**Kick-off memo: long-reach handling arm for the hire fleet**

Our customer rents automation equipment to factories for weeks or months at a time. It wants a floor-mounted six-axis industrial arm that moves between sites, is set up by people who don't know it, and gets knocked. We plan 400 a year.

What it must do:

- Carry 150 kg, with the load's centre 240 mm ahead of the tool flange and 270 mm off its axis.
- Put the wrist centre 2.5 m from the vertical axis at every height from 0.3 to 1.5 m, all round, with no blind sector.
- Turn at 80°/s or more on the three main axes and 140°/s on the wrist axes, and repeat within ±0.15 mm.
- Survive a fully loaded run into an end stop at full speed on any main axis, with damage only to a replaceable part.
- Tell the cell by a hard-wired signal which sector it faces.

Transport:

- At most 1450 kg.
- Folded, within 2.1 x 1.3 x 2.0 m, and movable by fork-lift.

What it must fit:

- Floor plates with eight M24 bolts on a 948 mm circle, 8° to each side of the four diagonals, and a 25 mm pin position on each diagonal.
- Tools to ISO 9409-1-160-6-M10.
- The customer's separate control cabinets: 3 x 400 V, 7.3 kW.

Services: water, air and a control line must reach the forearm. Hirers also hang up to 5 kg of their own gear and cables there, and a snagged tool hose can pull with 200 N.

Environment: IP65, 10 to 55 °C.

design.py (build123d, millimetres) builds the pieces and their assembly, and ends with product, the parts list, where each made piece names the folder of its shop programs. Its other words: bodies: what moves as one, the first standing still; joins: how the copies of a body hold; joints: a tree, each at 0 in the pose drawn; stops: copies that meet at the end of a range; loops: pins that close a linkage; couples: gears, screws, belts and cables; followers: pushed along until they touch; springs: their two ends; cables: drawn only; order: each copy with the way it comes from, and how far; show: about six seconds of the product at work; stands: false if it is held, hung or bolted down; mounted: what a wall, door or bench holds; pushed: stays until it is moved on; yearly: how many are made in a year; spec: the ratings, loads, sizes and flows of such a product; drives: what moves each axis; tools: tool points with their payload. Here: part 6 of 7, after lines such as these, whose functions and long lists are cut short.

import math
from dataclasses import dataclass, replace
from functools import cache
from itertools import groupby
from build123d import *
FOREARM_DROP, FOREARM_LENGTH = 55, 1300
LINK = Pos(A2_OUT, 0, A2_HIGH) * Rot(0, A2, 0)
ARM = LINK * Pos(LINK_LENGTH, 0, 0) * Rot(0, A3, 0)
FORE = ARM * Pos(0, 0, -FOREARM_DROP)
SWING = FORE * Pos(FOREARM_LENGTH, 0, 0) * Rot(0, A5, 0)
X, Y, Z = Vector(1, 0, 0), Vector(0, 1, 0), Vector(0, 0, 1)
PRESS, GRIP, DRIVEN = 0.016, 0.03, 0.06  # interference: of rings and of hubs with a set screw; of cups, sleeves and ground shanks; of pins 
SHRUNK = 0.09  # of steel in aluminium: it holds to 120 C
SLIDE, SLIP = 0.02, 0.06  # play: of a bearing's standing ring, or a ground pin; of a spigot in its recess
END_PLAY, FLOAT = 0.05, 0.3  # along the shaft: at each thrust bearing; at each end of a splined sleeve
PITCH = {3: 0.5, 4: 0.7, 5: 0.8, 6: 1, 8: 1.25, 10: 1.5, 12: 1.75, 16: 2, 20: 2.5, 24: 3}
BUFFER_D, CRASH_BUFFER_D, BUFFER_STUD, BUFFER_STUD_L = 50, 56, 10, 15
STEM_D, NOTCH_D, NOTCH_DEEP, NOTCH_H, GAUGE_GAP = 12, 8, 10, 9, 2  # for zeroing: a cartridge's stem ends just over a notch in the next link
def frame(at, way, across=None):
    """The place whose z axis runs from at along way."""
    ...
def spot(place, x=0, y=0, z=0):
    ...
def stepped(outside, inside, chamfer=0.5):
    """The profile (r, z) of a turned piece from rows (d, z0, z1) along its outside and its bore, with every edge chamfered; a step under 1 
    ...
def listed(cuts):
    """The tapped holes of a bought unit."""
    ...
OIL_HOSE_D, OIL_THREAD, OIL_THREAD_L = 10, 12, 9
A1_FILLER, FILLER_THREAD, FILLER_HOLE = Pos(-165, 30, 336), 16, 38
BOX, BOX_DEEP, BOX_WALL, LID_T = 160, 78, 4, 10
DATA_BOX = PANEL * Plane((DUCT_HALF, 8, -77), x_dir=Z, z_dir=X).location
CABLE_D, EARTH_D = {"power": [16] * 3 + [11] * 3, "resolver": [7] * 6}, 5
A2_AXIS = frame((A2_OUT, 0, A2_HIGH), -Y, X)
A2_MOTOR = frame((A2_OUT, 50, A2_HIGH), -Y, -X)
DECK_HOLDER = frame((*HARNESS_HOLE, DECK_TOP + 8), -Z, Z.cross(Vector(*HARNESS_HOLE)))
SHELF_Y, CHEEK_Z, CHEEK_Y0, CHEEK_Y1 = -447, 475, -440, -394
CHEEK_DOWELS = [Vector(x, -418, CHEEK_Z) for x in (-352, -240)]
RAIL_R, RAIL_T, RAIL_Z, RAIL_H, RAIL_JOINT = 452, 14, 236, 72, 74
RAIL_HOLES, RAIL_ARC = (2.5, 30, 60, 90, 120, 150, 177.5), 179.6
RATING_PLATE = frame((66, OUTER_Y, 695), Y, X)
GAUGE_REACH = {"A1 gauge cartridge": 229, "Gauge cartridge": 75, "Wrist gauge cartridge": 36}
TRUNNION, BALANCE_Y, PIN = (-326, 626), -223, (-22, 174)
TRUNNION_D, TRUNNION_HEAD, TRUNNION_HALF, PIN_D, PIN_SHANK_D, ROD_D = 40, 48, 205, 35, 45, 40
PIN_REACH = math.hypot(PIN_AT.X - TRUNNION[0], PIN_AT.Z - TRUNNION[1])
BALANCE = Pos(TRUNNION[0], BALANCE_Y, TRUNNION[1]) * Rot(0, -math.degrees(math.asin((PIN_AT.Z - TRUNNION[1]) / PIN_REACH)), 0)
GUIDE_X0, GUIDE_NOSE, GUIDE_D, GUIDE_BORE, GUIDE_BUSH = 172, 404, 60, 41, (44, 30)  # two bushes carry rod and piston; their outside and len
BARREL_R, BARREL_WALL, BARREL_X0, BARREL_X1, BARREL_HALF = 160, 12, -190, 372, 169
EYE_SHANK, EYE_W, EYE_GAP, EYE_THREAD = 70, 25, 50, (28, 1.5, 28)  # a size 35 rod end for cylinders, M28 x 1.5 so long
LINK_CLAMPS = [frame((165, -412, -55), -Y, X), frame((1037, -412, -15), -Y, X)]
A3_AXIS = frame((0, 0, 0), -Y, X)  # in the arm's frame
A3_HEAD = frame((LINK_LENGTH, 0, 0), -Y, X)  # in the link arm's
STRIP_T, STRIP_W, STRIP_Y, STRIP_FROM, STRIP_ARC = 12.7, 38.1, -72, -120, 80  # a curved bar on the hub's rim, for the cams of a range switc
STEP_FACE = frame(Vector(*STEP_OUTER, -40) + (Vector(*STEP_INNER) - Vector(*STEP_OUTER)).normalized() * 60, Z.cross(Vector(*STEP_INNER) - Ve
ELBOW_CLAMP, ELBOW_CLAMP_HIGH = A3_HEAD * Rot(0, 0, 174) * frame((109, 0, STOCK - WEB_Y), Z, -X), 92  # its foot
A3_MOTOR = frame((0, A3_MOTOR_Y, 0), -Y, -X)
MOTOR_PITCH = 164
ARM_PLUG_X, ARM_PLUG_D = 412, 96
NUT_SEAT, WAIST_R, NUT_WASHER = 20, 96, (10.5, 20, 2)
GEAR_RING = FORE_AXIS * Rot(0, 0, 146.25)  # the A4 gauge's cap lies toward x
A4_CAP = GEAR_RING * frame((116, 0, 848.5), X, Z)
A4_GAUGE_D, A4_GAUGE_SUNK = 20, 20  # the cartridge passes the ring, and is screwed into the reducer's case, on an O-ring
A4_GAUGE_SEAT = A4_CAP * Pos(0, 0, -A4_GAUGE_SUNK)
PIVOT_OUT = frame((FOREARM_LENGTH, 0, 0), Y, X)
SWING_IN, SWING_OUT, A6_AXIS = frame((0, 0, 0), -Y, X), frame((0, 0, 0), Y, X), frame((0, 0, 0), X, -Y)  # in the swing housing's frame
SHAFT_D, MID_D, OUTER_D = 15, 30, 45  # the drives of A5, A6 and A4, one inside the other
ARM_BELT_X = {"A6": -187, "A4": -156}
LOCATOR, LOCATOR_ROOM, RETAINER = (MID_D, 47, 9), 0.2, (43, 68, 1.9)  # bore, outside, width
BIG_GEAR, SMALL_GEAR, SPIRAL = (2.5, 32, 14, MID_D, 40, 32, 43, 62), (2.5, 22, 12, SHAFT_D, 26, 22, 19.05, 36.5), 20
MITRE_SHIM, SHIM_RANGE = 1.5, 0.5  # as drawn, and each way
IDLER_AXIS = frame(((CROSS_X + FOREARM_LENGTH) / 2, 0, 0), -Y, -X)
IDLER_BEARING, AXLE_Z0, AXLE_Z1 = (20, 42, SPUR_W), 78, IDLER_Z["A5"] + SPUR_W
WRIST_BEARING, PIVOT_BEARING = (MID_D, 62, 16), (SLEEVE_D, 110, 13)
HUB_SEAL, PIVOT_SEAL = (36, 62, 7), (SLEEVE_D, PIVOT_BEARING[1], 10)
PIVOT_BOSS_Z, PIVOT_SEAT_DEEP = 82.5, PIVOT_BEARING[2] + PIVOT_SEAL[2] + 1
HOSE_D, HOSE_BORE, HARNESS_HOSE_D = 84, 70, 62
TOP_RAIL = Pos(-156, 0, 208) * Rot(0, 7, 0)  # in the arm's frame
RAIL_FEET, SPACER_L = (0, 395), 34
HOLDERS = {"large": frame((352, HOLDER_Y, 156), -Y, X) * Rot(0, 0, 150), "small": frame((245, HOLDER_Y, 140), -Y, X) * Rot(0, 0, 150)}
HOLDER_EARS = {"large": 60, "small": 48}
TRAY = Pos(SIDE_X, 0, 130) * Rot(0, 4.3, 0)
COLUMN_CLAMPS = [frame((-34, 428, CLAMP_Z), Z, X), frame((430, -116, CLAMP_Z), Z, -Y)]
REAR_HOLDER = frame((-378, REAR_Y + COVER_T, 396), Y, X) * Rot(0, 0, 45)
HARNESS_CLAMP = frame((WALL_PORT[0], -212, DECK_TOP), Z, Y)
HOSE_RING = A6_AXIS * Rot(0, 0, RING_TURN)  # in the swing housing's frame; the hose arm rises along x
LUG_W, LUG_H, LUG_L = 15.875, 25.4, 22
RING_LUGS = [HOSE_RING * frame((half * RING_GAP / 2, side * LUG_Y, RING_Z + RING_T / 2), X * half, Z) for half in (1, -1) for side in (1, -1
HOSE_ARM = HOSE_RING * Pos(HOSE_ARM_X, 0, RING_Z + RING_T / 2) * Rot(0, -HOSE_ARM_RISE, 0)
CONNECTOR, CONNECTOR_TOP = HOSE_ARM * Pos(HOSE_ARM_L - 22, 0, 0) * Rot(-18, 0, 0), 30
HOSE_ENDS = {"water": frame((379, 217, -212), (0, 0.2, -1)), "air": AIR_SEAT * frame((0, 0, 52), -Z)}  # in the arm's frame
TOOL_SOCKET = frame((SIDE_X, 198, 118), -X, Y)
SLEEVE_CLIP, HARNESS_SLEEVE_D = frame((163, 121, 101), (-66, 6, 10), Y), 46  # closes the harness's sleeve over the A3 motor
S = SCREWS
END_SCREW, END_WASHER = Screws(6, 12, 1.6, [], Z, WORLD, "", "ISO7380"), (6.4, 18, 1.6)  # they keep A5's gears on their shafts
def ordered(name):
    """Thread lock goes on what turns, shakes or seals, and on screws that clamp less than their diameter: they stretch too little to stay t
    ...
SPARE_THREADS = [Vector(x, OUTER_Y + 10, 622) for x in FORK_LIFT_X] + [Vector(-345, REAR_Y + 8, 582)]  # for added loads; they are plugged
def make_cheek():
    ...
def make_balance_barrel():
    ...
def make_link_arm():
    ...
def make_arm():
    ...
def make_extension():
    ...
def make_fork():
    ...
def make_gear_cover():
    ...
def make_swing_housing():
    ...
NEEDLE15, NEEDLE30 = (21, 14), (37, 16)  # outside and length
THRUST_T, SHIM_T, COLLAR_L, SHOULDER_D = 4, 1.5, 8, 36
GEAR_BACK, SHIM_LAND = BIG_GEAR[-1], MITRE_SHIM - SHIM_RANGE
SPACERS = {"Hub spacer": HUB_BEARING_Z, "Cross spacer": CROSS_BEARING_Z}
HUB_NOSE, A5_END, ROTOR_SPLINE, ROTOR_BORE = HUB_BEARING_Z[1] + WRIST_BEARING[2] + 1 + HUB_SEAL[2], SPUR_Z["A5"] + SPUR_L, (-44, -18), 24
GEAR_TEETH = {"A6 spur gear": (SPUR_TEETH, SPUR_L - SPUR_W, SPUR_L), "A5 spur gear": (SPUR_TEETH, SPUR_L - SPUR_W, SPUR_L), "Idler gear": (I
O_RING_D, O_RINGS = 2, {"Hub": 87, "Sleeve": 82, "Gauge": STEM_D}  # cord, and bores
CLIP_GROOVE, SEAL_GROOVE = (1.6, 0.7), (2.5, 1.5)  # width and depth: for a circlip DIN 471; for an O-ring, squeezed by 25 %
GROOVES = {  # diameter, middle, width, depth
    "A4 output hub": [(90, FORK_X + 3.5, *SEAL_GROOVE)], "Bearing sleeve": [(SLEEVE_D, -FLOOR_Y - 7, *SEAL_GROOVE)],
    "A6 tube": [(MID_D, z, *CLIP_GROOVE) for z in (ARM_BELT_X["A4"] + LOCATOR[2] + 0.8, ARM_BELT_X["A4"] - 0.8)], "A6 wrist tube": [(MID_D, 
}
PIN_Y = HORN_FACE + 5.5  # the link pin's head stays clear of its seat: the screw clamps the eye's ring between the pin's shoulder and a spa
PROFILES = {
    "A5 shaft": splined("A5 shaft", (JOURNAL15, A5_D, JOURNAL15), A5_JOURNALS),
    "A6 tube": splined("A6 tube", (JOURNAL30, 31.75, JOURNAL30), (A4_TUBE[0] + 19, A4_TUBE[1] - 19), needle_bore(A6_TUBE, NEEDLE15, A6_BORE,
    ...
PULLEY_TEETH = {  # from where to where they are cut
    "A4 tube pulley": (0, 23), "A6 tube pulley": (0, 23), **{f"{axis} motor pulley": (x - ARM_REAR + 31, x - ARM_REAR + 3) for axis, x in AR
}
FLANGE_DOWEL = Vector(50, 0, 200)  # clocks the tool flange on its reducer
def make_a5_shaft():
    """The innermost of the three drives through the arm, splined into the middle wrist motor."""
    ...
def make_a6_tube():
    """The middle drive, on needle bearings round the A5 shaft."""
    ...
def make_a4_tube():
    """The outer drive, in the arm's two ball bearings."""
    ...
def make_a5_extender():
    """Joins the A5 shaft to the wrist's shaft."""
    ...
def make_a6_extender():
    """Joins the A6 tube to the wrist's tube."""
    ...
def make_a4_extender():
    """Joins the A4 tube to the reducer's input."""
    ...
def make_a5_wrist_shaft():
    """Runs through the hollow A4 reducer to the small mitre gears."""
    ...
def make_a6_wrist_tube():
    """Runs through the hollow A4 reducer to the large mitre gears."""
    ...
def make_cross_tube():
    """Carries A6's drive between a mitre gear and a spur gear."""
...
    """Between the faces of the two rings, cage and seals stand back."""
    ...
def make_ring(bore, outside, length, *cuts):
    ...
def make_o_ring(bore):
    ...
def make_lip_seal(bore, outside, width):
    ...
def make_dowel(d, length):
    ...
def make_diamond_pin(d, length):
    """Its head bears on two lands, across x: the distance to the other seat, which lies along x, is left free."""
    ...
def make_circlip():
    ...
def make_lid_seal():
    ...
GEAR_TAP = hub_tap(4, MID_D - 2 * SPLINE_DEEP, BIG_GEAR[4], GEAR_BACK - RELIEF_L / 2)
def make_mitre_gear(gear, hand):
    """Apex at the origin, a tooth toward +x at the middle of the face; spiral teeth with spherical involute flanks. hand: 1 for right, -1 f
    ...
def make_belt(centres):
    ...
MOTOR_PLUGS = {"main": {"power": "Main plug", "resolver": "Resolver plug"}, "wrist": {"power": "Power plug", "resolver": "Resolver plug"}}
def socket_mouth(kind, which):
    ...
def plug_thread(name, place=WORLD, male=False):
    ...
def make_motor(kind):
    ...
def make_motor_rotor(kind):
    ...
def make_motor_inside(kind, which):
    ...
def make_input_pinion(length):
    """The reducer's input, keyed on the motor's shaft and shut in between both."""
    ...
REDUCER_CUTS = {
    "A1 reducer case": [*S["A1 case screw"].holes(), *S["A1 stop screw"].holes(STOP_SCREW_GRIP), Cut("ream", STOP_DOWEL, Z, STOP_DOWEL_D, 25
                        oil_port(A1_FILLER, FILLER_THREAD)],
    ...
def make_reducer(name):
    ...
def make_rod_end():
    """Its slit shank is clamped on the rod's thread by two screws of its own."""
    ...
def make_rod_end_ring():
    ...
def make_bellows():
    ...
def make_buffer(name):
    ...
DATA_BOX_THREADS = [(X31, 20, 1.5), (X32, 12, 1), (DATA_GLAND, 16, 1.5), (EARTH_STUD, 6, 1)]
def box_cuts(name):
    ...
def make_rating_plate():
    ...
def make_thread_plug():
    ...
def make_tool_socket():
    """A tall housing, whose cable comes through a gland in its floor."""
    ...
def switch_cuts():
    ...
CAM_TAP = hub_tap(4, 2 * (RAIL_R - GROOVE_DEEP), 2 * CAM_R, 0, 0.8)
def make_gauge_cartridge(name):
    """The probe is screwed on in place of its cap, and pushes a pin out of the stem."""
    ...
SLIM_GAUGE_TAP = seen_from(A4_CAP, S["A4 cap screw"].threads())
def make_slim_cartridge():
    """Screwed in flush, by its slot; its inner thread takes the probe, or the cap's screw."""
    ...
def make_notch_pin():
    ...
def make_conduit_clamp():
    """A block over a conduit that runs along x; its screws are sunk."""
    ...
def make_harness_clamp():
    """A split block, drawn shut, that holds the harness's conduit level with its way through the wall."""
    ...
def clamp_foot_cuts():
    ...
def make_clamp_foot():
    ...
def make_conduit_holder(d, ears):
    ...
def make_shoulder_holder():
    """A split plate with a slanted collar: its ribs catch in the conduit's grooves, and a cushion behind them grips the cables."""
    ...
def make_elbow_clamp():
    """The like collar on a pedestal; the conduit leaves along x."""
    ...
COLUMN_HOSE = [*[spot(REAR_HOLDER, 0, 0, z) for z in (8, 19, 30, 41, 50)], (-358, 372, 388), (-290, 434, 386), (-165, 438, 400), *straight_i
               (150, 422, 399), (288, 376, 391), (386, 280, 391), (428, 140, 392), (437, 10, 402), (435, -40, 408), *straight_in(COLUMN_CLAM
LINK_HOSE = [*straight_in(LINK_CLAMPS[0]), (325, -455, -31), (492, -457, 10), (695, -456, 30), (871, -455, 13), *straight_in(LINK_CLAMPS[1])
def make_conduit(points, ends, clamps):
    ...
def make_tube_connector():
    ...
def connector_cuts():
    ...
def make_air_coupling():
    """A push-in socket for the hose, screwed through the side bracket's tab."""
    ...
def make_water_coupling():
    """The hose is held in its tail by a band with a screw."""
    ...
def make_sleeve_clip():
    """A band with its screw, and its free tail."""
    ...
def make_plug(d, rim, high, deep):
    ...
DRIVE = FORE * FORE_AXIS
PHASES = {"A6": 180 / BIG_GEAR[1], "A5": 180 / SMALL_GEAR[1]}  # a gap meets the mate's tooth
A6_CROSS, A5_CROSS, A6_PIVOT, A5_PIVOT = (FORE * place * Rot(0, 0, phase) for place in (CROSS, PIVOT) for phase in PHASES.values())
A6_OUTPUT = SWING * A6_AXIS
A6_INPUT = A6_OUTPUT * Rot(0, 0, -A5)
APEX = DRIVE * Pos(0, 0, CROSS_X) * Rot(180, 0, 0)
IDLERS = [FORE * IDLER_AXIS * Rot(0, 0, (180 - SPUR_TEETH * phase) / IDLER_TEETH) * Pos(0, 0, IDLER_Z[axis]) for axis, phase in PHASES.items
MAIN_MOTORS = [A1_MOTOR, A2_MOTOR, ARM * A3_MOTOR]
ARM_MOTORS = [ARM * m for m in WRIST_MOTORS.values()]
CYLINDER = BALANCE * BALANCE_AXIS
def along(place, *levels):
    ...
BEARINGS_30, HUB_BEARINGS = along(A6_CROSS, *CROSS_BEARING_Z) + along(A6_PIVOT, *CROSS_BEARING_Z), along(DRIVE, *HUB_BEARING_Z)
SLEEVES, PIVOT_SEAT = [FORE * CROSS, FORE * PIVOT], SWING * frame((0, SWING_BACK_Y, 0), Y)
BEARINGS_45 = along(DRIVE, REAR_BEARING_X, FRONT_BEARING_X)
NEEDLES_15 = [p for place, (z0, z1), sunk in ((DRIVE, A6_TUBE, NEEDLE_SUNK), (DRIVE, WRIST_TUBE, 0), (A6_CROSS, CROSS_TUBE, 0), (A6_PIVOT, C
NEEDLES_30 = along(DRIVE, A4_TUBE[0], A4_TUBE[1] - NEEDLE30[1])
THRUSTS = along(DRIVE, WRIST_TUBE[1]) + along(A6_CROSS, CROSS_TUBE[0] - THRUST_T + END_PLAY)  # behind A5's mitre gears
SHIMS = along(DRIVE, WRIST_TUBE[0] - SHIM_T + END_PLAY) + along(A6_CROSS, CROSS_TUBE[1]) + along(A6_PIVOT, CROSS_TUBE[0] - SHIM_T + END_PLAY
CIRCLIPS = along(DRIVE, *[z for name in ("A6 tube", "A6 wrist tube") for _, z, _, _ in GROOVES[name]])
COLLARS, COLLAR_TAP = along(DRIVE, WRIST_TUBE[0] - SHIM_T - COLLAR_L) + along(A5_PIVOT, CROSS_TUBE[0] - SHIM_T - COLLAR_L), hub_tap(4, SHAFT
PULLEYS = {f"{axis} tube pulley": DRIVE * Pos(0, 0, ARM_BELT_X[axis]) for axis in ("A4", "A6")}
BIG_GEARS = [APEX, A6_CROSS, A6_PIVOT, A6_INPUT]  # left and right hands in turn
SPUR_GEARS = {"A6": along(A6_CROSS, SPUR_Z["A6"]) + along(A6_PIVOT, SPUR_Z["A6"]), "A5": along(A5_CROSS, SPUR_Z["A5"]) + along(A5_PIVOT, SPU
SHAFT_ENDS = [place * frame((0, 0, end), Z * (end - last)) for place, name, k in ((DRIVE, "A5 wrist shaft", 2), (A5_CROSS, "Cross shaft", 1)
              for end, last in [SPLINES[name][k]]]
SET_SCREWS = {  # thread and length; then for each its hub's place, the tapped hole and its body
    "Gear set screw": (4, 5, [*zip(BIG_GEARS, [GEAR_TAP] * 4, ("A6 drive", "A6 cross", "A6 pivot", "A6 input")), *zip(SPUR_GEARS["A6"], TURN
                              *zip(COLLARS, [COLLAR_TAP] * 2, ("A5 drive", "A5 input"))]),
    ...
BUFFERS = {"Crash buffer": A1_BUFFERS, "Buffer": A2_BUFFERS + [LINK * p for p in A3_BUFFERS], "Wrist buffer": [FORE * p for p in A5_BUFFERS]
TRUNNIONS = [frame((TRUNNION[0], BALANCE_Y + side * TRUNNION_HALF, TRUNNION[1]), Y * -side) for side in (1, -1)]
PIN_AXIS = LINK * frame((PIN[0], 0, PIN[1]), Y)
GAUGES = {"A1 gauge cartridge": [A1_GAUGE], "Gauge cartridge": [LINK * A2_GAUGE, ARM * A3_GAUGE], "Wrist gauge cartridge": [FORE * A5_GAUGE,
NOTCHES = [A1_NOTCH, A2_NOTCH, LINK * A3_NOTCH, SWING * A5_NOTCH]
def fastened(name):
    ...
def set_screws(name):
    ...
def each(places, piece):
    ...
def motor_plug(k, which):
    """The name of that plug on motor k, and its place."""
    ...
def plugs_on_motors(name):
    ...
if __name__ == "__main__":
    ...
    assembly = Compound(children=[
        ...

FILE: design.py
        make_cheek(),  # Bearing cheek-1
        Pos(CHEEK_DOWELS[0]) * make_dowel(12, 30),  # Cheek dowel-1
        Pos(CHEEK_DOWELS[1]) * make_diamond_pin(12, 30),  # Cheek diamond pin-1
        frame((TRUNNION[0], CHEEK_Y0, TRUNNION[1]), -Y) * make_plug(76, 79, 1.5, 7),  # Cheek cap-1
        *each([Rot(0, 0, RAIL_JOINT + half + (180 - RAIL_ARC) / 2) for half in (0, 180)], make_cam_rail()),  # Cam rail
        make_rear_cover(),  # Rear cover-1
        make_crest_plate(),  # Crest plate-1
        RATING_PLATE * make_rating_plate(),  # Rating plate-1
        *each([frame(p, Y) for p in SPARE_THREADS], make_thread_plug()),  # Thread plug
        *each(BUFFERS["Buffer"], make_buffer("Buffer")),  # Buffer
        *each(BUFFERS["Wrist buffer"], make_buffer("Wrist buffer")),  # Wrist buffer
        *each(MAIN_MOTORS, make_motor("main")),  # Main motor
        *each(MAIN_MOTORS, make_motor_rotor("main")),  # Main motor rotor
        *each(MAIN_MOTORS, make_motor_inside("main", "brake")),  # Main motor brake
        *each(MAIN_MOTORS, make_motor_inside("main", "resolver")),  # Main motor resolver
        A2_AXIS * make_reducer("A2 reducer carrier"),  # A2 reducer carrier-1
        LINK * A3_AXIS * make_reducer("A2 reducer case"),  # A2 reducer case-1
        A2_MOTOR * make_input_pinion(186.5),  # A2 reducer pinion-1
        CYLINDER * make_balance_barrel(),  # Balance barrel-1
        CYLINDER * make_balance_rear_end(),  # Balance rear end-1
        CYLINDER * make_balance_front_end(),  # Balance front end-1
        CYLINDER * make_balance_end_plate(),  # Balance end plate-1
        CYLINDER * make_guide_sleeve(),  # Guide sleeve-1
        *each(along(CYLINDER, GUIDE_X0, GUIDE_NOSE - GUIDE_BUSH[1]), make_ring(ROD_D + SLIP, GUIDE_BUSH[0] + DRIVEN, GUIDE_BUSH[1])),  # Guide bush
        CYLINDER * make_spring_seat(),  # Spring seat-1
        CYLINDER * make_piston(),  # Piston-1
        CYLINDER * make_piston_rod(),  # Piston rod-1
        CYLINDER * Pos(0, 0, spring_ends("Outer spring")[0]) * make_outer_spring(),  # Outer spring-1
        CYLINDER * Pos(0, 0, spring_ends("Inner spring")[0]) * make_inner_spring(),  # Inner spring-1
        CYLINDER * make_bellows(),  # Bellows-1
        BALANCE * Pos(PIN_REACH, 0, 0) * make_rod_end(),  # Rod end-1
        BALANCE * Pos(PIN_REACH, 0, 0) * make_rod_end_ring(),  # Rod end ring-1
        *each([BALANCE * frame((0, side * BARREL_HALF, 0), Y * side) for side in (1, -1)], make_revolved(stepped([(TRUNNION_D + 6 + SHRUNK, -19.5, 0), (56, 0, 1.8)], [(TRUNNION_D + 0.03, -19.5, 1.8)]))),  # Trunnion bush
        *each(TRUNNIONS, make_trunnion_pin()),  # Trunnion pin
        PIN_AXIS * Pos(0, 0, PIN_Y) * make_link_pin(),  # Link pin-1
        PIN_AXIS * make_pin_spacer(),  # Pin spacer-1
        LINK * make_link_arm(),  # Link arm-1
        LINK * A3_AXIS * Rot(0, 0, STRIP_FROM) * make_a2_cam_strip(),  # A2 cam strip-1
        LINK * A3_HEAD * make_reducer("A3 reducer carrier"),  # A3 reducer carrier-1
        ARM * A3_AXIS * make_reducer("A3 reducer case"),  # A3 reducer case-1
        ARM * A3_MOTOR * make_input_pinion(164.5),  # A3 reducer pinion-1
        ARM * make_arm(),  # Arm-1
        ARM * frame((ARM_PLUG_X, 108, -FOREARM_DROP), Y) * make_plug(ARM_PLUG_D, 104, 9, 10),  # Arm plug-1
        *each(ARM_MOTORS, make_motor("wrist")),  # Wrist motor
        *each([ARM_MOTORS[0], ARM_MOTORS[1] * Rot(0, 0, 180), ARM_MOTORS[2]], make_motor_rotor("wrist")),  # Wrist motor rotor
        *each(ARM_MOTORS, make_motor_inside("wrist", "brake")),  # Wrist motor brake
        *each(ARM_MOTORS, make_motor_inside("wrist", "resolver")),  # Wrist motor resolver
        *plugs_on_motors("Main plug"),  # Main plug
        *plugs_on_motors("Power plug"),  # Power plug
        *plugs_on_motors("Resolver plug"),  # Resolver plug
        ARM_MOTORS[0] * make_a4_motor_pulley(),  # A4 motor pulley-1
        ARM_MOTORS[2] * make_a6_motor_pulley(),  # A6 motor pulley-1
        PULLEYS["A4 tube pulley"] * make_a4_tube_pulley(),  # A4 tube pulley-1
        PULLEYS["A6 tube pulley"] * make_a6_tube_pulley(),  # A6 tube pulley-1
        *each([FORE * frame((ARM_BELT_X[axis] + 3, 0, 0), X, Z * side) for axis, side in (("A4", 1), ("A6", -1))], make_belt(MOTOR_PITCH)),  # Arm belt
        DRIVE * make_a5_shaft(),  # A5 shaft-1
        DRIVE * make_a6_tube(),  # A6 tube-1
        DRIVE * make_a4_tube(),  # A4 tube-1
        DRIVE * make_a5_extender(),  # A5 extender-1
        DRIVE * make_a6_extender(),  # A6 extender-1
        DRIVE * make_a4_extender(),  # A4 extender-1
        DRIVE * make_a5_wrist_shaft(),  # A5 wrist shaft-1
        DRIVE * make_a6_wrist_tube(),  # A6 wrist tube-1
        *each(BEARINGS_45, make_bearing(OUTER_D, 68, 12, "inner")),  # Arm bearing inner ring
        *each(BEARINGS_45, make_bearing(OUTER_D, 68, 12, "outer")),  # Arm bearing outer ring
        *each(BEARINGS_30, make_bearing(*WRIST_BEARING, "inner")),  # Wrist bearing inner ring
        *each(BEARINGS_30, make_bearing(*WRIST_BEARING, "outer")),  # Wrist bearing outer ring
        *each(HUB_BEARINGS, make_bearing(*WRIST_BEARING, "inner")),  # Hub bearing inner ring
        *each(HUB_BEARINGS, make_bearing(*WRIST_BEARING, "outer")),  # Hub bearing outer ring
        DRIVE * make_hub_spacer(),  # Hub spacer-1
        *each([A6_CROSS, A6_PIVOT], make_cross_spacer()),  # Cross spacer
        *each(NEEDLES_15, make_ring(SHAFT_D + 0.03, *NEEDLE15)),  # Small needle bearing
        *each(NEEDLES_30, make_ring(MID_D + 0.03, *NEEDLE30)),  # Large needle bearing
        *each(THRUSTS, make_ring(SHAFT_D + SLIP, 28, THRUST_T - END_PLAY)),  # Thrust bearing
        *each(SHIMS, make_ring(SHAFT_D + 0.1, 24, SHIM_T - END_PLAY)),  # Small thrust washer
        PULLEYS["A4 tube pulley"] * make_bearing(*LOCATOR, "inner"),  # Locating bearing inner ring-1
        PULLEYS["A4 tube pulley"] * make_bearing(*LOCATOR, "outer"),  # Locating bearing outer ring-1
        PULLEYS["A4 tube pulley"] * make_bearing_retainer(),  # Bearing retainer-1
        *each(CIRCLIPS, make_circlip()),  # Circlip
        *each(COLLARS, make_ring(SHAFT_D, 25, COLLAR_L, COLLAR_TAP)),  # Set collar
        DRIVE * make_extension(),  # Extension-1
        *each(S["Extension stud"].places(33 - NUT_SEAT), make_ring(*NUT_WASHER)),  # Extension washer
        *each(S["Extension stud"].places(33 - NUT_SEAT - NUT_WASHER[2]), make_nut(10, 16, 8.4)),  # Extension nut, thread lock
        DRIVE * make_wrist_input_ring(),  # Wrist input ring-1
        FORE * GEAR_RING * make_a4_gear_ring(),  # A4 gear ring-1
        FORE * A4_CAP * make_a4_gauge_cap(),  # A4 gauge cap-1
        DRIVE * make_reducer("A4 reducer case"),  # A4 reducer case-1
        DRIVE * make_reducer("A4 reducer carrier"),  # A4 reducer carrier-1
        DRIVE * make_reducer("A4 reducer input"),  # A4 reducer input-1
        DRIVE * make_a4_output_hub(),  # A4 output hub-1
        FORE * make_fork(),  # Wrist fork-1
        FORE * make_gear_cover(),  # Gear cover-1
        FORE * make_lid_seal(),  # Gear cover seal-1
        DRIVE * Pos(0, 0, GROOVES["A4 output hub"][0][1]) * make_o_ring(O_RINGS["Hub"]),  # Hub O-ring-1
        *each([place * Pos(0, 0, GROOVES["Bearing sleeve"][0][1]) for place in SLEEVES], make_o_ring(O_RINGS["Sleeve"])),  # Sleeve O-ring
        FORE * A4_GAUGE_SEAT * Pos(0, 0, -SEAL_GROOVE[1] / 2) * make_o_ring(O_RINGS["Gauge"]),  # Gauge O-ring-1
        DRIVE * Pos(0, 0, HUB_NOSE - HUB_SEAL[2]) * make_lip_seal(*HUB_SEAL),  # Hub seal-1
        PIVOT_SEAT * make_lip_seal(*PIVOT_SEAL),  # Pivot seal-1
        FORE * PIVOT_OUT * make_cheek_flange(),  # Cheek flange-1
        FORE * PIVOT_OUT * make_round_cover(),  # Round cover-1
        *each(BIG_GEARS[::2], make_mitre_gear(BIG_GEAR, -1)),  # A6 left mitre gear

        *each(BIG_GEARS[1::2], make_mitre_gear(BIG_GEAR, 1)),  # A6 right mitre gear
        APEX * make_mitre_gear(SMALL_GEAR, -1),  # A5 left mitre gear-1
        A5_CROSS * make_mitre_gear(SMALL_GEAR, 1),  # A5 right mitre gear-1
        *each([place * Pos(0, 0, GEAR_BACK) for place in BIG_GEARS], make_ring(MID_D + SLIP, 42, MITRE_SHIM)),  # Mitre shim
        *each([p for place in (APEX, A5_CROSS) for p in along(place, SMALL_GEAR[-1], SMALL_GEAR[-2] - MITRE_SHIM)], make_ring(SHAFT_D + SLIP, 21, MITRE_SHIM)),  # Small mitre shim
        *each(SLEEVES, make_bearing_sleeve()),  # Bearing sleeve
        *each([A6_CROSS, A6_PIVOT], make_cross_tube()),  # Cross tube
        A5_CROSS * make_cross_shaft(),  # Cross shaft-1
        A5_PIVOT * make_pivot_shaft(),  # Pivot shaft-1
        *each(SPUR_GEARS["A6"], make_a6_spur_gear()),  # A6 spur gear
        *each(SPUR_GEARS["A5"], make_a5_spur_gear()),  # A5 spur gear
        *each(SHAFT_ENDS, make_ring(*END_WASHER)),  # Shaft end washer
        *each([place * Pos(0, 0, END_WASHER[2]) for place in SHAFT_ENDS], make_screw(END_SCREW)),  # Shaft end screw, thread lock
        FORE * IDLER_AXIS * make_idler_axle(),  # Idler axle-1
        *each(IDLERS, make_idler_gear()),  # Idler gear
        *each(IDLERS, make_bearing(*IDLER_BEARING, "inner")),  # Idler bearing inner ring
        *each(IDLERS, make_bearing(*IDLER_BEARING, "outer")),  # Idler bearing outer ring
        FORE * IDLER_AXIS * make_idler_spacer(),  # Idler spacer-1
        FORE * IDLER_AXIS * Pos(0, 0, AXLE_Z1) * make_ring(8.4, 24, 2),  # Idler washer-1
        PIVOT_SEAT * Pos(0, 0, PIVOT_SEAT_DEEP - PIVOT_BEARING[2]) * make_bearing(*PIVOT_BEARING, "inner"),  # Pivot bearing inner ring-1
        PIVOT_SEAT * Pos(0, 0, PIVOT_SEAT_DEEP - PIVOT_BEARING[2]) * make_bearing(*PIVOT_BEARING, "outer"),  # Pivot bearing outer ring-1
        SWING * make_swing_housing(),  # Swing housing-1
        SWING * SWING_OUT * make_reducer("A5 reducer case"),  # A5 reducer case-1
        FORE * PIVOT_OUT * make_reducer("A5 reducer carrier"),  # A5 reducer carrier-1
        A5_PIVOT * Rot(180, 0, 0) * make_reducer("A5 reducer input"),  # A5 reducer input-1
        A6_OUTPUT * make_reducer("A6 reducer case"),  # A6 reducer case-1
        A6_OUTPUT * make_reducer("A6 reducer carrier"),  # A6 reducer carrier-1
        A6_INPUT * make_reducer("A6 reducer input"),  # A6 reducer input-1
        A6_OUTPUT * make_tool_flange(),  # Tool flange-1
        A6_OUTPUT * Pos(FLANGE_DOWEL) * make_diamond_pin(8, 20),  # Flange dowel-1
        *each(GAUGES["A1 gauge cartridge"], make_gauge_cartridge("A1 gauge cartridge")),  # A1 gauge cartridge
        *each(GAUGES["Gauge cartridge"], make_gauge_cartridge("Gauge cartridge")),  # Gauge cartridge
        *each(GAUGES["Wrist gauge cartridge"], make_gauge_cartridge("Wrist gauge cartridge")),  # Wrist gauge cartridge
        FORE * A4_CAP * make_slim_cartridge(),  # A4 gauge cartridge-1
        *each(NOTCHES, make_notch_pin()),  # Notch pin
        ARM * TOP_RAIL * make_top_rail(),  # Top rail-1
        *each([ARM * TOP_RAIL * Pos(RAIL_FEET[1], y, -SPACER_L) for y in (-28, 28)], make_rail_spacer()),  # Rail spacer
        ARM * make_holder_bracket(),  # Holder bracket-1
        ARM * make_side_bracket(),  # Side bracket-1
        ARM * TRAY * make_hose_tray(),  # Hose tray-1
        ARM * make_shelf_plate(),  # Shelf plate-1
        ARM * make_shelf(),  # Shelf-1
        ARM * make_shelf_arm(),  # Shelf arm-1
        ARM * make_shelf_foot(),  # Shelf foot-1
        SWING * HOSE_RING * make_hose_ring(),  # Hose ring-1
        SWING * HOSE_RING * Rot(0, 0, 180) * make_ring_half(),  # Ring half-1
        *each([SWING * p for p in RING_LUGS], make_ring_lug()),  # Ring lug
        *each([SWING * p * Pos(0, 0, LUG_L) for p in RING_LUGS[:2]], make_nut(6, 10, 5.2)),  # Hose ring nut
        SWING * HOSE_ARM * make_hose_arm(),  # Hose arm-1
        SWING * CONNECTOR * make_tube_connector(),  # Tube connector-1
        SWING * CONNECTOR * make_hose_plate(),  # Hose plate-1
        make_conduit(COLUMN_HOSE, (Y, -Y), COLUMN_CLAMPS),  # Column conduit-1
        LINK * make_conduit(LINK_HOSE, (X, X), LINK_CLAMPS),  # Link conduit-1
        *each(COLUMN_CLAMPS + [LINK * p for p in LINK_CLAMPS], make_conduit_clamp()),  # Conduit clamp
        *each(COLUMN_CLAMPS, make_clamp_foot()),  # Clamp foot
        HARNESS_CLAMP * make_harness_clamp(),  # Harness clamp-1
        *each([REAR_HOLDER, ARM * HOLDERS["large"], DECK_HOLDER], make_conduit_holder(HOSE_D, HOLDER_EARS["large"])),  # Conduit holder
        ARM * HOLDERS["small"] * make_conduit_holder(HARNESS_HOSE_D + 2, HOLDER_EARS["small"]),  # Harness holder-1
        LINK * STEP_FACE * make_shoulder_holder(),  # Shoulder holder-1
        LINK * ELBOW_CLAMP * make_elbow_clamp(),  # Elbow clamp-1
        ARM * HOSE_ENDS["water"] * make_water_coupling(),  # Water coupling-1
        ARM * HOSE_ENDS["air"] * make_air_coupling(),  # Air coupling-1
        ARM * TOOL_SOCKET * make_tool_socket(),  # Tool socket-1
        ARM * SLEEVE_CLIP * make_sleeve_clip(),  # Sleeve clip-1
        *set_screws("Gear set screw"),  # Gear set screw, thread lock
        *set_screws("Pulley set screw"),  # Pulley set screw, thread lock
        *set_screws("Cam set screw"),  # Cam set screw, thread lock
        *set_screws("Oil plug"),  # Oil plug, thread lock
        *fastened("Drum screw"),  # Drum screw, thread lock
        *fastened("Panel screw"),  # Panel screw, thread lock
        *fastened("Duct lid screw"),  # Duct lid screw
        *fastened("Duct side screw"),  # Duct side screw
        *fastened("Switch screw"),  # Switch screw, thread lock
        *fastened("Switch guard screw"),  # Switch guard screw, thread lock
        *fastened("Post screw"),  # Post screw, thread lock
        *fastened("Motor box screw"),  # Motor box screw, thread lock
        *fastened("Data box screw"),  # Data box screw, thread lock
        *fastened("Motor box lid screw"),  # Motor box lid screw, thread lock
        *fastened("Data box lid screw"),  # Data box lid screw, thread lock
        *fastened("Board screw"),  # Board screw, thread lock
        *fastened("Motor socket screw"),  # Motor socket screw
        *fastened("Panel socket screw"),  # Panel socket screw
        *fastened("Loop clamp screw"),  # Loop clamp screw
        *fastened("Chain foot screw"),  # Chain foot screw
        *fastened("Chain head screw"),  # Chain head screw
        *fastened("Guard screw"),  # Guard screw, thread lock
        *fastened("Base earth screw"),  # Base earth screw
        *fastened("A1 carrier screw"),  # A1 carrier screw
        *fastened("A1 case screw"),  # A1 case screw
        *fastened("A1 stop screw"),  # A1 stop screw
        *fastened("Striker screw"),  # Striker screw, thread lock
        *fastened("Deck holder screw"),  # Deck holder screw
        *fastened("A1 motor screw"),  # A1 motor screw
        *fastened("A2 carrier screw"),  # A2 carrier screw
        *fastened("A2 motor screw"),  # A2 motor screw
        *fastened("Cheek screw"),  # Cheek screw
        *fastened("Rail screw"),  # Rail screw
        *fastened("Rear cover screw"),  # Rear cover screw, thread lock
        *fastened("Cover side screw"),  # Cover side screw, thread lock
        *fastened("Rear holder screw"),  # Rear holder screw
        *fastened("Clamp foot screw"),  # Clamp foot screw
        *fastened("Column clamp screw"),  # Column clamp screw
        *fastened("Crest plate screw"),  # Crest plate screw
        *fastened("Column plug screw"),  # Column plug screw, thread lock
        *fastened("Harness clamp screw"),  # Harness clamp screw
        *fastened("A1 gauge screw"),  # A1 gauge screw
        *fastened("Tie bolt"),  # Tie bolt
        *fastened("End plate screw"),  # End plate screw, thread lock
        *fastened("Piston screw"),  # Piston screw, thread lock
        *fastened("A2 case screw"),  # A2 case screw
        *fastened("Pin screw"),  # Pin screw, thread lock
        *fastened("A2 gauge screw"),  # A2 gauge screw
        *fastened("Cam strip screw"),  # Cam strip screw
        *fastened("Link plug screw"),  # Link plug screw, thread lock
        *fastened("Link earth screw"),  # Link earth screw
        *fastened("Shoulder holder screw"),  # Shoulder holder screw
        *fastened("Elbow clamp screw"),  # Elbow clamp screw
        *fastened("Link clamp screw"),  # Link clamp screw
        *fastened("A3 inner cluster screw"),  # A3 inner cluster screw
        *fastened("A3 outer cluster screw"),  # A3 outer cluster screw
        *fastened("A3 case screw"),  # A3 case screw
        *fastened("A3 motor screw"),  # A3 motor screw
        *fastened("A3 gauge screw"),  # A3 gauge screw
        *fastened("Wrist motor screw"),  # Wrist motor screw
        *fastened("Extension stud"),  # Extension stud, thread lock
        *fastened("Retainer screw"),  # Retainer screw, thread lock
        *fastened("Wrist ring screw"),  # Wrist ring screw
        *fastened("A4 cap screw"),  # A4 cap screw
        *fastened("Top rail screw"),  # Top rail screw, thread lock
        *fastened("Rail spacer screw"),  # Rail spacer screw
        *fastened("Holder bracket screw"),  # Holder bracket screw, thread lock
        *fastened("Arm holder screw"),  # Arm holder screw
        *fastened("Side bracket screw"),  # Side bracket screw, thread lock
        *fastened("Tray screw"),  # Tray screw, thread lock
        *fastened("Tool socket screw"),  # Tool socket screw
        *fastened("Shelf screw"),  # Shelf screw, thread lock
        *fastened("Hub bolt"),  # Hub bolt
        *fastened("Fork screw"),  # Fork screw
        *fastened("Idler screw"),  # Idler screw, thread lock
        *fastened("Sleeve screw"),  # Sleeve screw, thread lock
        *fastened("Gear cover screw"),  # Gear cover screw
        *fastened("Gear cover plug"),  # Gear cover plug, thread lock
        *fastened("Cheek flange screw"),  # Cheek flange screw
        *fastened("A5 carrier screw"),  # A5 carrier screw, thread lock
        *fastened("Round cover screw"),  # Round cover screw
        *fastened("A5 gauge screw"),  # A5 gauge screw
        *fastened("A5 case screw"),  # A5 case screw
        *fastened("A5 back screw"),  # A5 back screw
        *fastened("A6 case screw"),  # A6 case screw
        *fastened("A6 gauge screw"),  # A6 gauge screw
        *fastened("Tool flange screw"),  # Tool flange screw
        *fastened("Hose ring screw"),  # Hose ring screw
        *fastened("Connector screw"),  # Connector screw
        *fastened("Hose plate screw"),  # Hose plate screw, thread lock
    ])


# ================================================================ the product

ORANGE, BLACK, DARK = "#ec7536 paint", "#1d1e20 paint", "#38393c paint"
IRON, ALLOY, SHAFT_STEEL, SHEET_STEEL = "ductile iron", "aluminium A356", "alloy steel 42CrMo4", "mild steel S235"
MADE = {
    "Base": (IRON, ORANGE), "Column": (IRON, ORANGE), "Bearing cheek": (IRON, ORANGE), "Link arm": (ALLOY, ORANGE), "Arm": (ALLOY, ORANGE), "Extension": (ALLOY, ORANGE),
    "Wrist fork": (ALLOY, ORANGE), "Swing housing": (ALLOY, ORANGE), "Gear cover": (ALLOY, ORANGE), "Balance barrel": (ALLOY, BLACK),
    "Base drum": ("aluminium 6063-T6", BLACK), "A1 stop ring": ("wear steel 450 HB", "steel"), "A1 stop block": ("structural steel S355", "zinc steel"), "Loop guard": (SHEET_STEEL, BLACK),
    "Cam rail": ("aluminium 6063-T6", "aluminium"), "Connector panel": (SHEET_STEEL, "zinc steel"), **{name: (SHEET_STEEL, BLACK) for name in ("Duct side", "Duct lid", "Crest plate")},
    "Rear cover": ("galvanised steel DX51D", "zinc steel"), "Balance rear end": ("structural steel S355", BLACK), "Balance front end": ("structural steel S355", BLACK), "Balance end plate": (SHEET_STEEL, BLACK),
    **{name: (SHEET_STEEL, "zinc steel") for name in ("Top rail", "Shelf plate", "Shelf", "Hose arm", "Hose plate")}, **{name: ("structural steel S355", "zinc steel") for name in ("Hose ring", "Ring half", "Side bracket")},
    "Holder bracket": (SHEET_STEEL, BLACK), "Hose tray": (SHEET_STEEL, DARK),
    **{name: (SHAFT_STEEL, "steel") for name in PROFILES if name not in SPACERS},
    **{name: ("steel C45", "blackened steel") for name in (*PULLEY_TEETH, "Cheek flange", "Piston", "Spring seat", "Guide sleeve", "Pin spacer", "Rail spacer", "Idler spacer")},
    **{name: ("case-hardening steel 16MnCr5", "steel") for name in GEAR_TEETH}, "Bearing sleeve": ("steel C45", "steel"), "Link pin": (SHAFT_STEEL, "blackened steel"),
    **{name: ("aluminium 6061-T6", ORANGE) for name in ("Wrist input ring", "A4 gear ring", "A4 output hub")},
    "Round cover": ("aluminium 6061-T6", BLACK), "A4 gauge cap": ("aluminium 6061-T6", BLACK),
    "Outer spring": ("spring steel", BLACK), "Inner spring": ("spring steel", BLACK), "Resolver board": ("FR4", "green"),
    "Striker pad": ("wear steel 450 HB", "steel"), "Bearing retainer": (SHEET_STEEL, "zinc steel"), **{name: ("steel C45", "steel") for name in SPACERS}, "A2 cam strip": ("aluminium 6063-T6", BLACK),
    "A1 cam strip": ("aluminium 6063-T6", DARK), "Switch guard": (SHEET_STEEL, DARK), "Switch post": (SHEET_STEEL, DARK),
    **{name: (SHEET_STEEL, "zinc steel") for name in ("Ring lug", "Shelf arm", "Shelf foot")},
}


def bought(name, grams=None, finish="steel", material="steel", **more):
    return {"bought": name, "finish": finish, "material": material, **({"grams": grams} if grams else {}), **more}


def male(d, z0, z1, pitch=None):
    return [{"male": True, "d": d, "pitch": pitch or PITCH[d], "from": (0, 0, z0), "to": (0, 0, z1)}]


MAIN_MOTOR = "AC servomotor 5.5 kW 3000 rpm, 32 N m standstill, 75 N m peak, with 24 V brake 45 N m, resolver and KTY84 temperature sensor"
WRIST_MOTOR = "AC servomotor 2.8 kW 3300 rpm, 12 N m standstill, 30 N m peak, with 24 V brake 14 N m, resolver and KTY84 temperature sensor"
LIMIT_SWITCH = "three-way plunger limit switch 24 V with socket"
ROD_EYE = "maintenance-free rod end GIHR-K 35 with clamping shank M28 x 1.5, 112 kN"
REDUCER_NAMES = {  # with the grams of case, carrier and input
    "A1": ("cycloidal reducer RV-500C class 185:1, oil-filled, with main bearing and shaft seal", 92000, 61000, 1200),
    "A2": ("cycloidal reducer RV-700 class 185:1, oil-filled, with main bearing and shaft seal", 41000, 59500, 1600),
    "A3": ("cycloidal reducer RV-450E class 200:1, oil-filled, with main bearing and shaft seal", 26000, 39000, 1400),
    "A4": ("hollow coaxial cycloidal reducer TS 220 class 110:1, oil-filled, with main bearing for 4400 N m and shaft seals", 9500, 12000, 900),
    "A5": ("cycloidal reducer RV-100N class 109:1, for oil, with main bearing and shaft seal", 7200, 6200, 150),
    "A6": ("cycloidal reducer RV-60N class 78:1, for oil, with main bearing and shaft seal", 4300, 4200, 600),
}
PIECES = {name: {"folder": name.lower().replace(" ", "_"), "material": material, "finish": finish} for name, (material, finish) in MADE.items()}
for axis, (unit, *grams) in REDUCER_NAMES.items():
    for part, weight in zip(("case", "carrier", "pinion" if axis < "A4" else "input"), grams):
        name = f"{axis} reducer {part}"
        PIECES[name] = bought(unit, weight, ORANGE if part in ("case", "carrier") else "steel", threads=listed(REDUCER_CUTS.get(name, [])))
PIECES["A2 reducer carrier"]["finish"] = "#4a3328 paint"
for name, unit, grams in (("Main motor", MAIN_MOTOR, (19000, 7500, 3200, 300)), ("Wrist motor", WRIST_MOTOR, (9000, 3200, 1500, 300))):
    for part, weight, finish in zip(("", " rotor", " brake", " resolver"), grams, (DARK, "steel", "blackened steel", "copper")):
        PIECES[name + part] = bought(unit, weight, finish)
    PIECES[name]["threads"] = [plug_thread(plug, socket_mouth(kind, which), True) for kind in [name.split()[0].lower()] for which, plug in MOTOR_PLUGS[kind].items()]
for name, unit, grams in (("Arm bearing", "ball bearing 6909-2RS C3, 45 x 68 x 12", 66), ("Wrist bearing", "ball bearing 6206 C3, 30 x 62 x 16", 100),
                          ("Hub bearing", "ball bearing 6206-2RS C3, greased for life, 30 x 62 x 16", 100), ("Locating bearing", "ball bearing 6906-2RS C3, greased for life, 30 x 47 x 9", 24),
                          ("Pivot bearing", "ball bearing 6817 C3, 85 x 110 x 13", 135), ("Idler bearing", "ball bearing 6004 C3, 20 x 42 x 12", 35)):
    PIECES.update({f"{name} {part} ring": bought(unit, grams) for part in ("inner", "outer")})
PLASTIC, RUBBER = {"finish": "black plastic", "material": "PA6"}, {"finish": "black rubber", "material": "rubber NBR"}
for name, unit, grams in (("Buffer", "polyurethane stop buffer 50 x 24, 70 kN", 90), ("Wrist buffer", "polyurethane stop buffer 50 x 12", 60)):
    PIECES[name] = bought(f"{unit}, M10 stud", grams, "black rubber", "TPU", threads=male(BUFFER_STUD, 0, -BUFFER_STUD_L))
PIECES["Crash buffer"] = bought("single-use aluminium crush buffer 56 x 120, pre-folded, 70 kN from first touch over 80 mm, 5.6 kJ, M10 stud", 260, "aluminium", "aluminium", threads=male(BUFFER_STUD, 0, -BUFFER_STUD_L))
for hand in ("left", "right"):
    PIECES[f"A6 {hand} mitre gear"] = bought(f"hardened and ground spiral mitre gear, {hand} hand, module 2.5, 32 teeth, splined bore 30", 260, threads=listed([GEAR_TAP]))
    PIECES[f"A5 {hand} mitre gear"] = bought(f"hardened and ground spiral mitre gear, {hand} hand, module 2.5, 22 teeth, splined bore 15", 130)
PIECES.update({name: bought(f"zeroing gauge cartridge with a stem of {reach}", 50 + reach) for name, reach in GAUGE_REACH.items()})
PIECES.update({
    "Small needle bearing": bought("sealed needle bearing HK1514-RS, 15 x 21 x 14", 12), "Large needle bearing": bought("sealed needle bearing HK3016-2RS, 30 x 37 x 16", 31),
    "Thrust bearing": bought("needle thrust bearing AXK1528 between two washers AS1528, 15 x 28 x 4", 10), "Circlip": bought("circlip DIN 471 30 x 1.5", 3, "blackened steel"),
    "Mitre shim": bought("shim pack DIN 988 30 x 42, 1 to 2 thick in steps of 0.05", 8), "Small mitre shim": bought("shim pack DIN 988 15 x 21, 1 to 2 thick in steps of 0.05", 2),
    "Small thrust washer": bought("PTFE-lined thrust washer 15 x 24 x 1.5", 3, "bronze"),
    "Set collar": bought("set collar 15 x 25 x 8", 20, threads=listed([COLLAR_TAP])), "Shaft end washer": bought("washer ISO 7093 M6", 3), "Idler washer": bought("washer ISO 7093 M8", 6),
    ordered("Shaft end screw"): {"bought": f"{END_SCREW.standard} M{END_SCREW.d}x{END_SCREW.length}", "finish": "blackened steel"},
    **{f"{name} O-ring": {"bought": f"ORING {bore}x{O_RING_D}", **RUBBER} for name, bore in O_RINGS.items()}, "Gear cover seal": bought("O-ring 265 x 1.8", 3, **RUBBER),
    "Hub seal": bought("shaft seal 36 x 62 x 7", 20, "black rubber", "rubber FKM"), "Pivot seal": bought("shaft seal 85 x 110 x 10", 50, "black rubber", "rubber FKM"),
    "Arm belt": bought("high-power toothed belt 584-8M-20, 1500 N working pull", 65, "black rubber", "rubber"),
    "Rod end": bought(ROD_EYE, 1000, threads=[{"male": False, "d": EYE_THREAD[0], "pitch": EYE_THREAD[1], "from": (-EYE_SHANK, 0, 0), "to": (EYE_THREAD[2] + 2 - EYE_SHANK, 0, 0)}]), "Rod end ring": bought(ROD_EYE, 130),
    "Trunnion bush": bought("maintenance-free flanged bush with PTFE fabric, 40 x 46 x 20", 90, "bronze"), "Guide bush": bought("maintenance-free PTFE-lined bush 40 x 44 x 30", 60, "bronze"),
    "Bellows": bought("rod bellows 86 outside, cuffs 60 and 40 with ear clips, stroke 210", 160, **RUBBER),
    "A1 stop pin": bought("hardened dowel pin ISO 8734 30 m6 x 70", 385), "Stop dowel": bought("hardened dowel pin ISO 8734 25 m6 x 50", 190),
    "Cheek dowel": bought("hardened dowel pin ISO 8734 12 m6 x 30", 26), "Cheek diamond pin": bought("hardened diamond locating pin 12 m6 x 30", 23),
    "Flange dowel": bought("hardened diamond locating pin 8 m6 x 20", 7),
    "A4 gauge cartridge": bought("oil-tight zeroing gauge cartridge M12", 55, threads=male(STEM_D, -A4_GAUGE_SUNK - 2, 2 - GAUGE_REACH["Wrist gauge cartridge"]) + listed(SLIM_GAUGE_TAP)), "Notch pin": bought("hardened notch pin for a zeroing gauge", 12),
    "A1 limit switch": bought(LIMIT_SWITCH, 1300, BLACK, "aluminium", threads=listed(switch_cuts())),
    "A1 limit switch socket": bought(LIMIT_SWITCH, 100, "light grey paint", "aluminium"), "A1 limit switch plunger": bought(LIMIT_SWITCH, 10),
    "Cam clamp": bought("end clamp with ramp for a cam strip in a T-slot rail", 20, "blackened steel", threads=listed([CAM_TAP])), "Switch plug": bought("hooded plug size 10, 250 V 10 A", 120, "light grey paint", "aluminium"),
    "Cable gland": bought("cable gland M16 x 1.5 for 8 mm", 25, "nickel", "brass", threads=male(16, 0, -8, 1.5)), "Earth stud": bought("earth stud M6 with its nuts", 15, "nickel", "brass", threads=male(6, 0, -8)),
    "Earth lug": bought("ring cable lug 10 mm2, M6", 5, "tin", "copper"), "Loop clamp": bought("split cable clamp 94 x 43, with a cushion that grips the bundle", 120, **PLASTIC),
    "Power port seal": bought("split cable entry seal 64 for 3 x 16, 3 x 11 and 5 mm", 70, **RUBBER), "Signal port seal": bought("split cable entry seal 64 for 6 x 7 and 5 mm", 80, **RUBBER),
    "Chain bracket": bought("end bracket with strain relief for a self-supporting circular cable chain 64 x 42, bend radius 128", 70, **PLASTIC),
    "Oil hose coupling": bought("45 degree banjo coupling with hollow screw M12 and seals, for hose 10 / 7", 55, "zinc steel", threads=male(OIL_THREAD, 0, -OIL_THREAD_L)),
    "A1 oil filler": bought("oil filler pipe M16 x 114 with screw cap and seals", 170, "zinc steel", threads=male(FILLER_THREAD, 0, -OIL_THREAD_L)),
    "A2 oil filler": bought("oil filler neck M16 x 30 with screw cap and seals", 80, "zinc steel", threads=male(FILLER_THREAD, 0, -OIL_THREAD_L)),
    "Wall grommet": bought("grommet 68 / 50", 60, **RUBBER), "Sleeve clip": bought("worm-drive hose clip 32 to 50, band 12", 28, "zinc steel"),
    "Water coupling": bought("quick coupling with hose clip, for hose 18 / 12", 150, "nickel", "brass"), "Air coupling": bought("bulkhead push-in coupling M16 for hose 14 / 9", 90, "nickel", "brass", threads=male(16, 52, 66)),
    "Tool socket": bought("industrial socket size 6B in a surface housing, 24 poles, 250 V 10 A", 260, "light grey paint", "aluminium"),
    "Main plug": bought("keyed motor plug M27, 630 V 50 A, 8 poles, for 6 mm2", 190, "nickel", "brass", threads=[plug_thread("Main plug")]),
    "Power plug": bought("keyed motor plug M23, 630 V 30 A, 8 poles", 130, "nickel", "brass", threads=[plug_thread("Power plug")]),
    "Resolver plug": bought("keyed signal plug M17, 12 poles", 60, "nickel", "brass", threads=[plug_thread("Resolver plug")]),
    "Clamp foot": bought("foot for conduit block clamp NW 70", 90, **PLASTIC, threads=listed(clamp_foot_cuts())),
    "Plugged socket": bought("industrial socket size 16B, 250 V 10 A, with hooded plug", 360, "light grey paint", "aluminium"),
    "Motor box": bought("cast aluminium enclosure 160 x 160 x 88", 1100, BLACK, "aluminium", threads=listed(box_cuts("Motor box"))),
    "Data box": bought("cast aluminium enclosure 160 x 160 x 88 with board posts", 1100, BLACK, "aluminium",
                       threads=listed(box_cuts("Data box")) + [{"male": False, "d": d, "pitch": pitch, "from": tuple(spot(DATA_BOX.inverse() * place)), "to": tuple(spot(DATA_BOX.inverse() * place, 0, 0, -BOX_WALL))}
                                                               for place, d, pitch in DATA_BOX_THREADS]),
    "Box lid": bought("enclosure lid 160 x 160 with gasket", 350, BLACK, "aluminium"),
    "Motor socket X30": bought("modular industrial socket size 24B, 690 V 60 A, with 10 A contacts for the brakes", 350, "light grey paint", "aluminium"),
    "Data socket X31": bought("round socket M23, 17 poles, M20 x 1.5", 60, threads=male(20, 0, -12, 1.5)),
    "Probe socket X32": bought("round socket M12 x 1, 4 poles, with cap", 15, "nickel", "brass", threads=male(12, 0, -8, 1)),
    "Panel socket": bought("industrial socket size 16B, 250 V 10 A", 220, "light grey paint", "aluminium"),
    "Large blanking plug": bought("blanking plug 56", 12, "#d8d4a8 plastic", "HDPE"), "Blanking plug": bought("blanking plug 20", 3, "light grey plastic", "HDPE"),
    "Media coupling": bought("bulkhead quick coupling M20 x 1.5", 90, threads=male(20, 0, -16, 1.5)), "Coupling nut": {"bought": "ISO4035 M20x1.5"}, "Striker nut": {"bought": "ISO4032 M20"}, "Hose ring nut": {"bought": "ISO4032 M6"},
    ordered("Extension nut"): {"bought": "ISO4032 M10", "finish": ORANGE}, "Extension washer": bought("hardened washer ISO 7089 M10, 300 HV", 4, ORANGE),
    "Cheek cap": bought("ribbed cover plug 76", 40, **RUBBER), "Arm plug": bought("ribbed cover plug 96", 150, **RUBBER),
    "Rating plate": bought("self-adhesive rating plate 100 x 72", 16, "aluminium", "aluminium"), "Thread plug": bought("slotted screw plug M16", 3, "light grey plastic", "PA6", threads=male(16, 0, -10)),
    "Column conduit": bought("corrugated conduit NW 70, 1.4 m", 660, **PLASTIC), "Link conduit": bought("corrugated conduit NW 70, 0.93 m", 440, **PLASTIC),
    "Conduit clamp": bought("conduit block clamp NW 70", 220, **PLASTIC), "Harness clamp": bought("split conduit block clamp NW 52", 310, **PLASTIC),
    "Conduit holder": bought("conduit end clamp NW 70", 150, **PLASTIC), "Harness holder": bought("conduit end clamp NW 52", 100, **PLASTIC),
    "Shoulder holder": bought("split conduit end clamp NW 52 on a plate, with cable cushion", 190, **PLASTIC), "Elbow clamp": bought("split conduit end clamp NW 52 on a pedestal, with cable cushion", 170, **PLASTIC),
    "Tube connector": bought("flanged tube clamp connector 32", 260, "aluminium", "aluminium", threads=listed(connector_cuts())),
})
PAINTED_OVER = ("Column plug screw", "A3 inner cluster screw", "A3 outer cluster screw", "A3 case screw", "A2 case screw", "Extension stud", "Wrist ring screw", "Fork screw", "A5 case screw", "A5 back screw", "A6 case screw")
BRIGHT = ("Panel screw", "End plate screw", "Round cover screw", "Top rail screw", "Rail spacer screw", "Link plug screw", "Pin screw", "A4 cap screw", "Motor box lid screw", "Data box lid screw", "Cover side screw", "Hose plate screw", "Connector screw", "Hose ring screw")
for name, screws in S.items():
    PIECES[ordered(name)] = {"bought": f"{screws.standard} M{screws.d}x{screws.length}", "finish": ORANGE if name in PAINTED_OVER else "zinc steel" if name in BRIGHT else "blackened steel"}
for name, (d, length, _) in SET_SCREWS.items():
    PIECES[ordered(name)] = {"bought": f"ISO4026 M{d}x{length}", "finish": "blackened steel"}
PIECES["Tie bolt"] = bought("hexagon tie bolt M16 x 600, class 10.9", 980, "blackened steel", threads=male(16, -550, -600))


def copies(name, *numbers):
    return [f"{ordered(name)}-{k}" for k in numbers or range(1, len(S[name].spots if name in S else SET_SCREWS[name][2]) + 1)]


def one(*names):
    return [f"{name}-1" for name in names]


def motor(name, k, rotor=True):
    return [f"{name}{part}-{k}" for part in ("", " brake", " resolver", " rotor")[:3 + rotor]]


def plug_copy(k, which):
    name = motor_plug(k, which)[0]
    return f"{name}-{k - len(MAIN_MOTORS) * (name == 'Power plug')}"


def plugs(*numbers):
    return [plug_copy(k, which) for k in numbers for which in CABLE_D]


def shaft_end(k):
    return copies("Shaft end washer", k) + copies("Shaft end screw", k)


def bearing(name, k):
    return [f"{name} {part} ring-{k}" for part in ("inner", "outer")]


def reducer(axis):
    return one(*[f"{axis} reducer {part}" for part in ("case", "carrier", "pinion" if axis < "A4" else "input")])


BODIES = {
    "base": one("Base"),

    "column": one("Column", "A1 reducer case", "Bearing cheek", "Cheek cap", "Rear cover", "A2 reducer carrier", "Column conduit", "Harness clamp", "Crest plate", "A1 stop block", "Wall grommet", "A1 gauge cartridge", "Rating plate",
                  "A1 oil filler", "A2 oil filler") + copies("Chain bracket", 3, 4) + copies("Oil hose coupling", 3, 4)
    + copies("Thread plug", 1, 2, 3) + plugs(1, 2) + motor("Main motor", 1, False) + motor("Main motor", 2, False) + copies("Conduit holder", 1, 3) + ["Notch pin-2"]
    + copies("Cam clamp", 1, 2, 3, 4, 5, 6) + ["A1 cam strip-3"] + [c for name in ("Cam rail", "A1 cam strip", "Clamp foot", "Trunnion pin", "Conduit clamp", "Buffer", "Crash buffer") for c in copies(name, 1, 2)] + one("Stop dowel", "Cheek dowel", "Cheek diamond pin"),
    "cylinder": one("Balance barrel", "Balance rear end", "Balance front end", "Balance end plate", "Guide sleeve", "Spring seat", "Outer spring", "Inner spring") + copies("Trunnion bush", 1, 2) + copies("Guide bush", 1, 2),
    "rod": one("Piston", "Piston rod", "Rod end", "Bellows"),
    "link arm": one("Link arm", "A2 reducer case", "A3 reducer carrier", "Link pin", "Pin spacer", "Rod end ring", "Link conduit", "Gauge cartridge", "Shoulder holder", "Elbow clamp", "A2 cam strip") + copies("Conduit clamp", 3, 4) + copies("Buffer", 3, 4) + ["Earth lug-3", "Notch pin-3"],
    "arm": one("Arm", "A3 reducer case", "Arm plug", "Extension", "Wrist input ring", "A4 gear ring", "A4 gauge cap", "A4 gauge cartridge", "Gauge O-ring", "A4 reducer case", "Top rail", "Holder bracket", "Side bracket", "Hose tray", "Shelf plate", "Shelf", "Shelf arm", "Shelf foot",
               "Harness holder", "Water coupling", "Air coupling", "Tool socket", "Sleeve clip")
    + motor("Main motor", 3, False) + [c for k in (1, 2, 3) for c in motor("Wrist motor", k, False)] + copies("Arm bearing outer ring", 1, 2) + copies("Arm belt", 1, 2)
    + [c for name in ("Extension washer", "Extension nut") for c in copies(name, *range(1, 19))] + ["Gauge cartridge-2", "Conduit holder-2"] + copies("Rail spacer", 1, 2) + plugs(3, 4, 5, 6),
    "fork": one("Wrist fork", "A4 reducer carrier", "A4 output hub", "Gear cover", "Cheek flange", "Round cover", "Pivot bearing inner ring", "A5 reducer carrier",
                "Gear cover seal", "Hub O-ring", "Hub seal", "Idler axle", "Idler spacer", "Idler washer", "Wrist gauge cartridge")
    + copies("Wrist bearing outer ring", 1, 2, 3, 4) + [c for name in ("Hub bearing outer ring", "Bearing sleeve", "Sleeve O-ring", "Idler bearing inner ring", "Wrist buffer") for c in copies(name, 1, 2)],
    "swing": one("Swing housing", "A5 reducer case", "A6 reducer case", "Pivot bearing outer ring", "Pivot seal") + ["Wrist gauge cartridge-2", "Notch pin-4"],
    "flange": one("Tool flange", "A6 reducer carrier", "Flange dowel", "Hose ring", "Ring half", "Hose arm", "Tube connector", "Hose plate") + copies("Ring lug", 1, 2, 3, 4) + copies("Hose ring nut", 1, 2),
    **{f"A{k} rotor": [f"Main motor rotor-{k}", f"A{k} reducer pinion-1"] for k in (1, 2, 3)},
    "A4 rotor": ["Wrist motor rotor-1", "A4 motor pulley-1"],
    "A6 rotor": ["Wrist motor rotor-3", "A6 motor pulley-1"],
    "A4 drive": one("A4 tube", "A4 tube pulley", "A4 extender", "A4 reducer input") + copies("Arm bearing inner ring", 1, 2) + copies("Large needle bearing", 1, 2) + one("Locating bearing outer ring", "Bearing retainer"),
    "A5 drive": one("A5 shaft", "A5 extender", "A5 wrist shaft", "A5 left mitre gear", "Set collar") + ["Wrist motor rotor-2"] + shaft_end(1) + copies("Small mitre shim", 1, 2),
    "A6 drive": one("A6 tube", "A6 tube pulley", "Locating bearing inner ring", "A6 extender", "A6 wrist tube", "A6 left mitre gear", "Mitre shim", "Hub spacer", "Thrust bearing", "Small thrust washer")
    + copies("Circlip", 1, 2, 3) + copies("Hub bearing inner ring", 1, 2) + copies("Small needle bearing", 1, 2, 3, 4),
    "A5 cross": one("Cross shaft", "A5 spur gear", "A5 right mitre gear") + shaft_end(2) + shaft_end(3) + copies("Small mitre shim", 3, 4),
    "A6 cross": one("Cross tube", "A6 spur gear", "A6 right mitre gear", "Cross spacer") + copies("Wrist bearing inner ring", 1, 2) + copies("Small needle bearing", 5, 6) + ["Mitre shim-2", "Thrust bearing-2", "Small thrust washer-2"],
    "A5 input": one("Pivot shaft", "A5 reducer input") + ["A5 spur gear-2", "Set collar-2"] + shaft_end(4),
    "A6 pivot": ["Cross tube-2", "A6 spur gear-2", "A6 left mitre gear-2", "Mitre shim-3", "Cross spacer-2"] + copies("Wrist bearing inner ring", 3, 4) + copies("Small needle bearing", 7, 8) + copies("Small thrust washer", 3, 4),
    "A6 input": ["A6 reducer input-1", "A6 right mitre gear-2", "Mitre shim-4"],
    **{f"{axis} idler": [f"Idler gear-{k}", f"Idler bearing outer ring-{k}"] for k, axis in enumerate(PHASES, 1)},
    "stop ring": one("A1 stop ring") + copies("Striker pad", 1, 2) + copies("Striker nut", 1, 2), **{f"plunger {k}": copies("A1 limit switch plunger", k) for k in (1, 2, 3)},
}
for name, screws in S.items():
    BODIES[screws.body] += copies(name)
for name, (_, _, seats) in SET_SCREWS.items():
    for copy, (_, _, body) in zip(copies(name), seats):
        BODIES[body].append(copy)
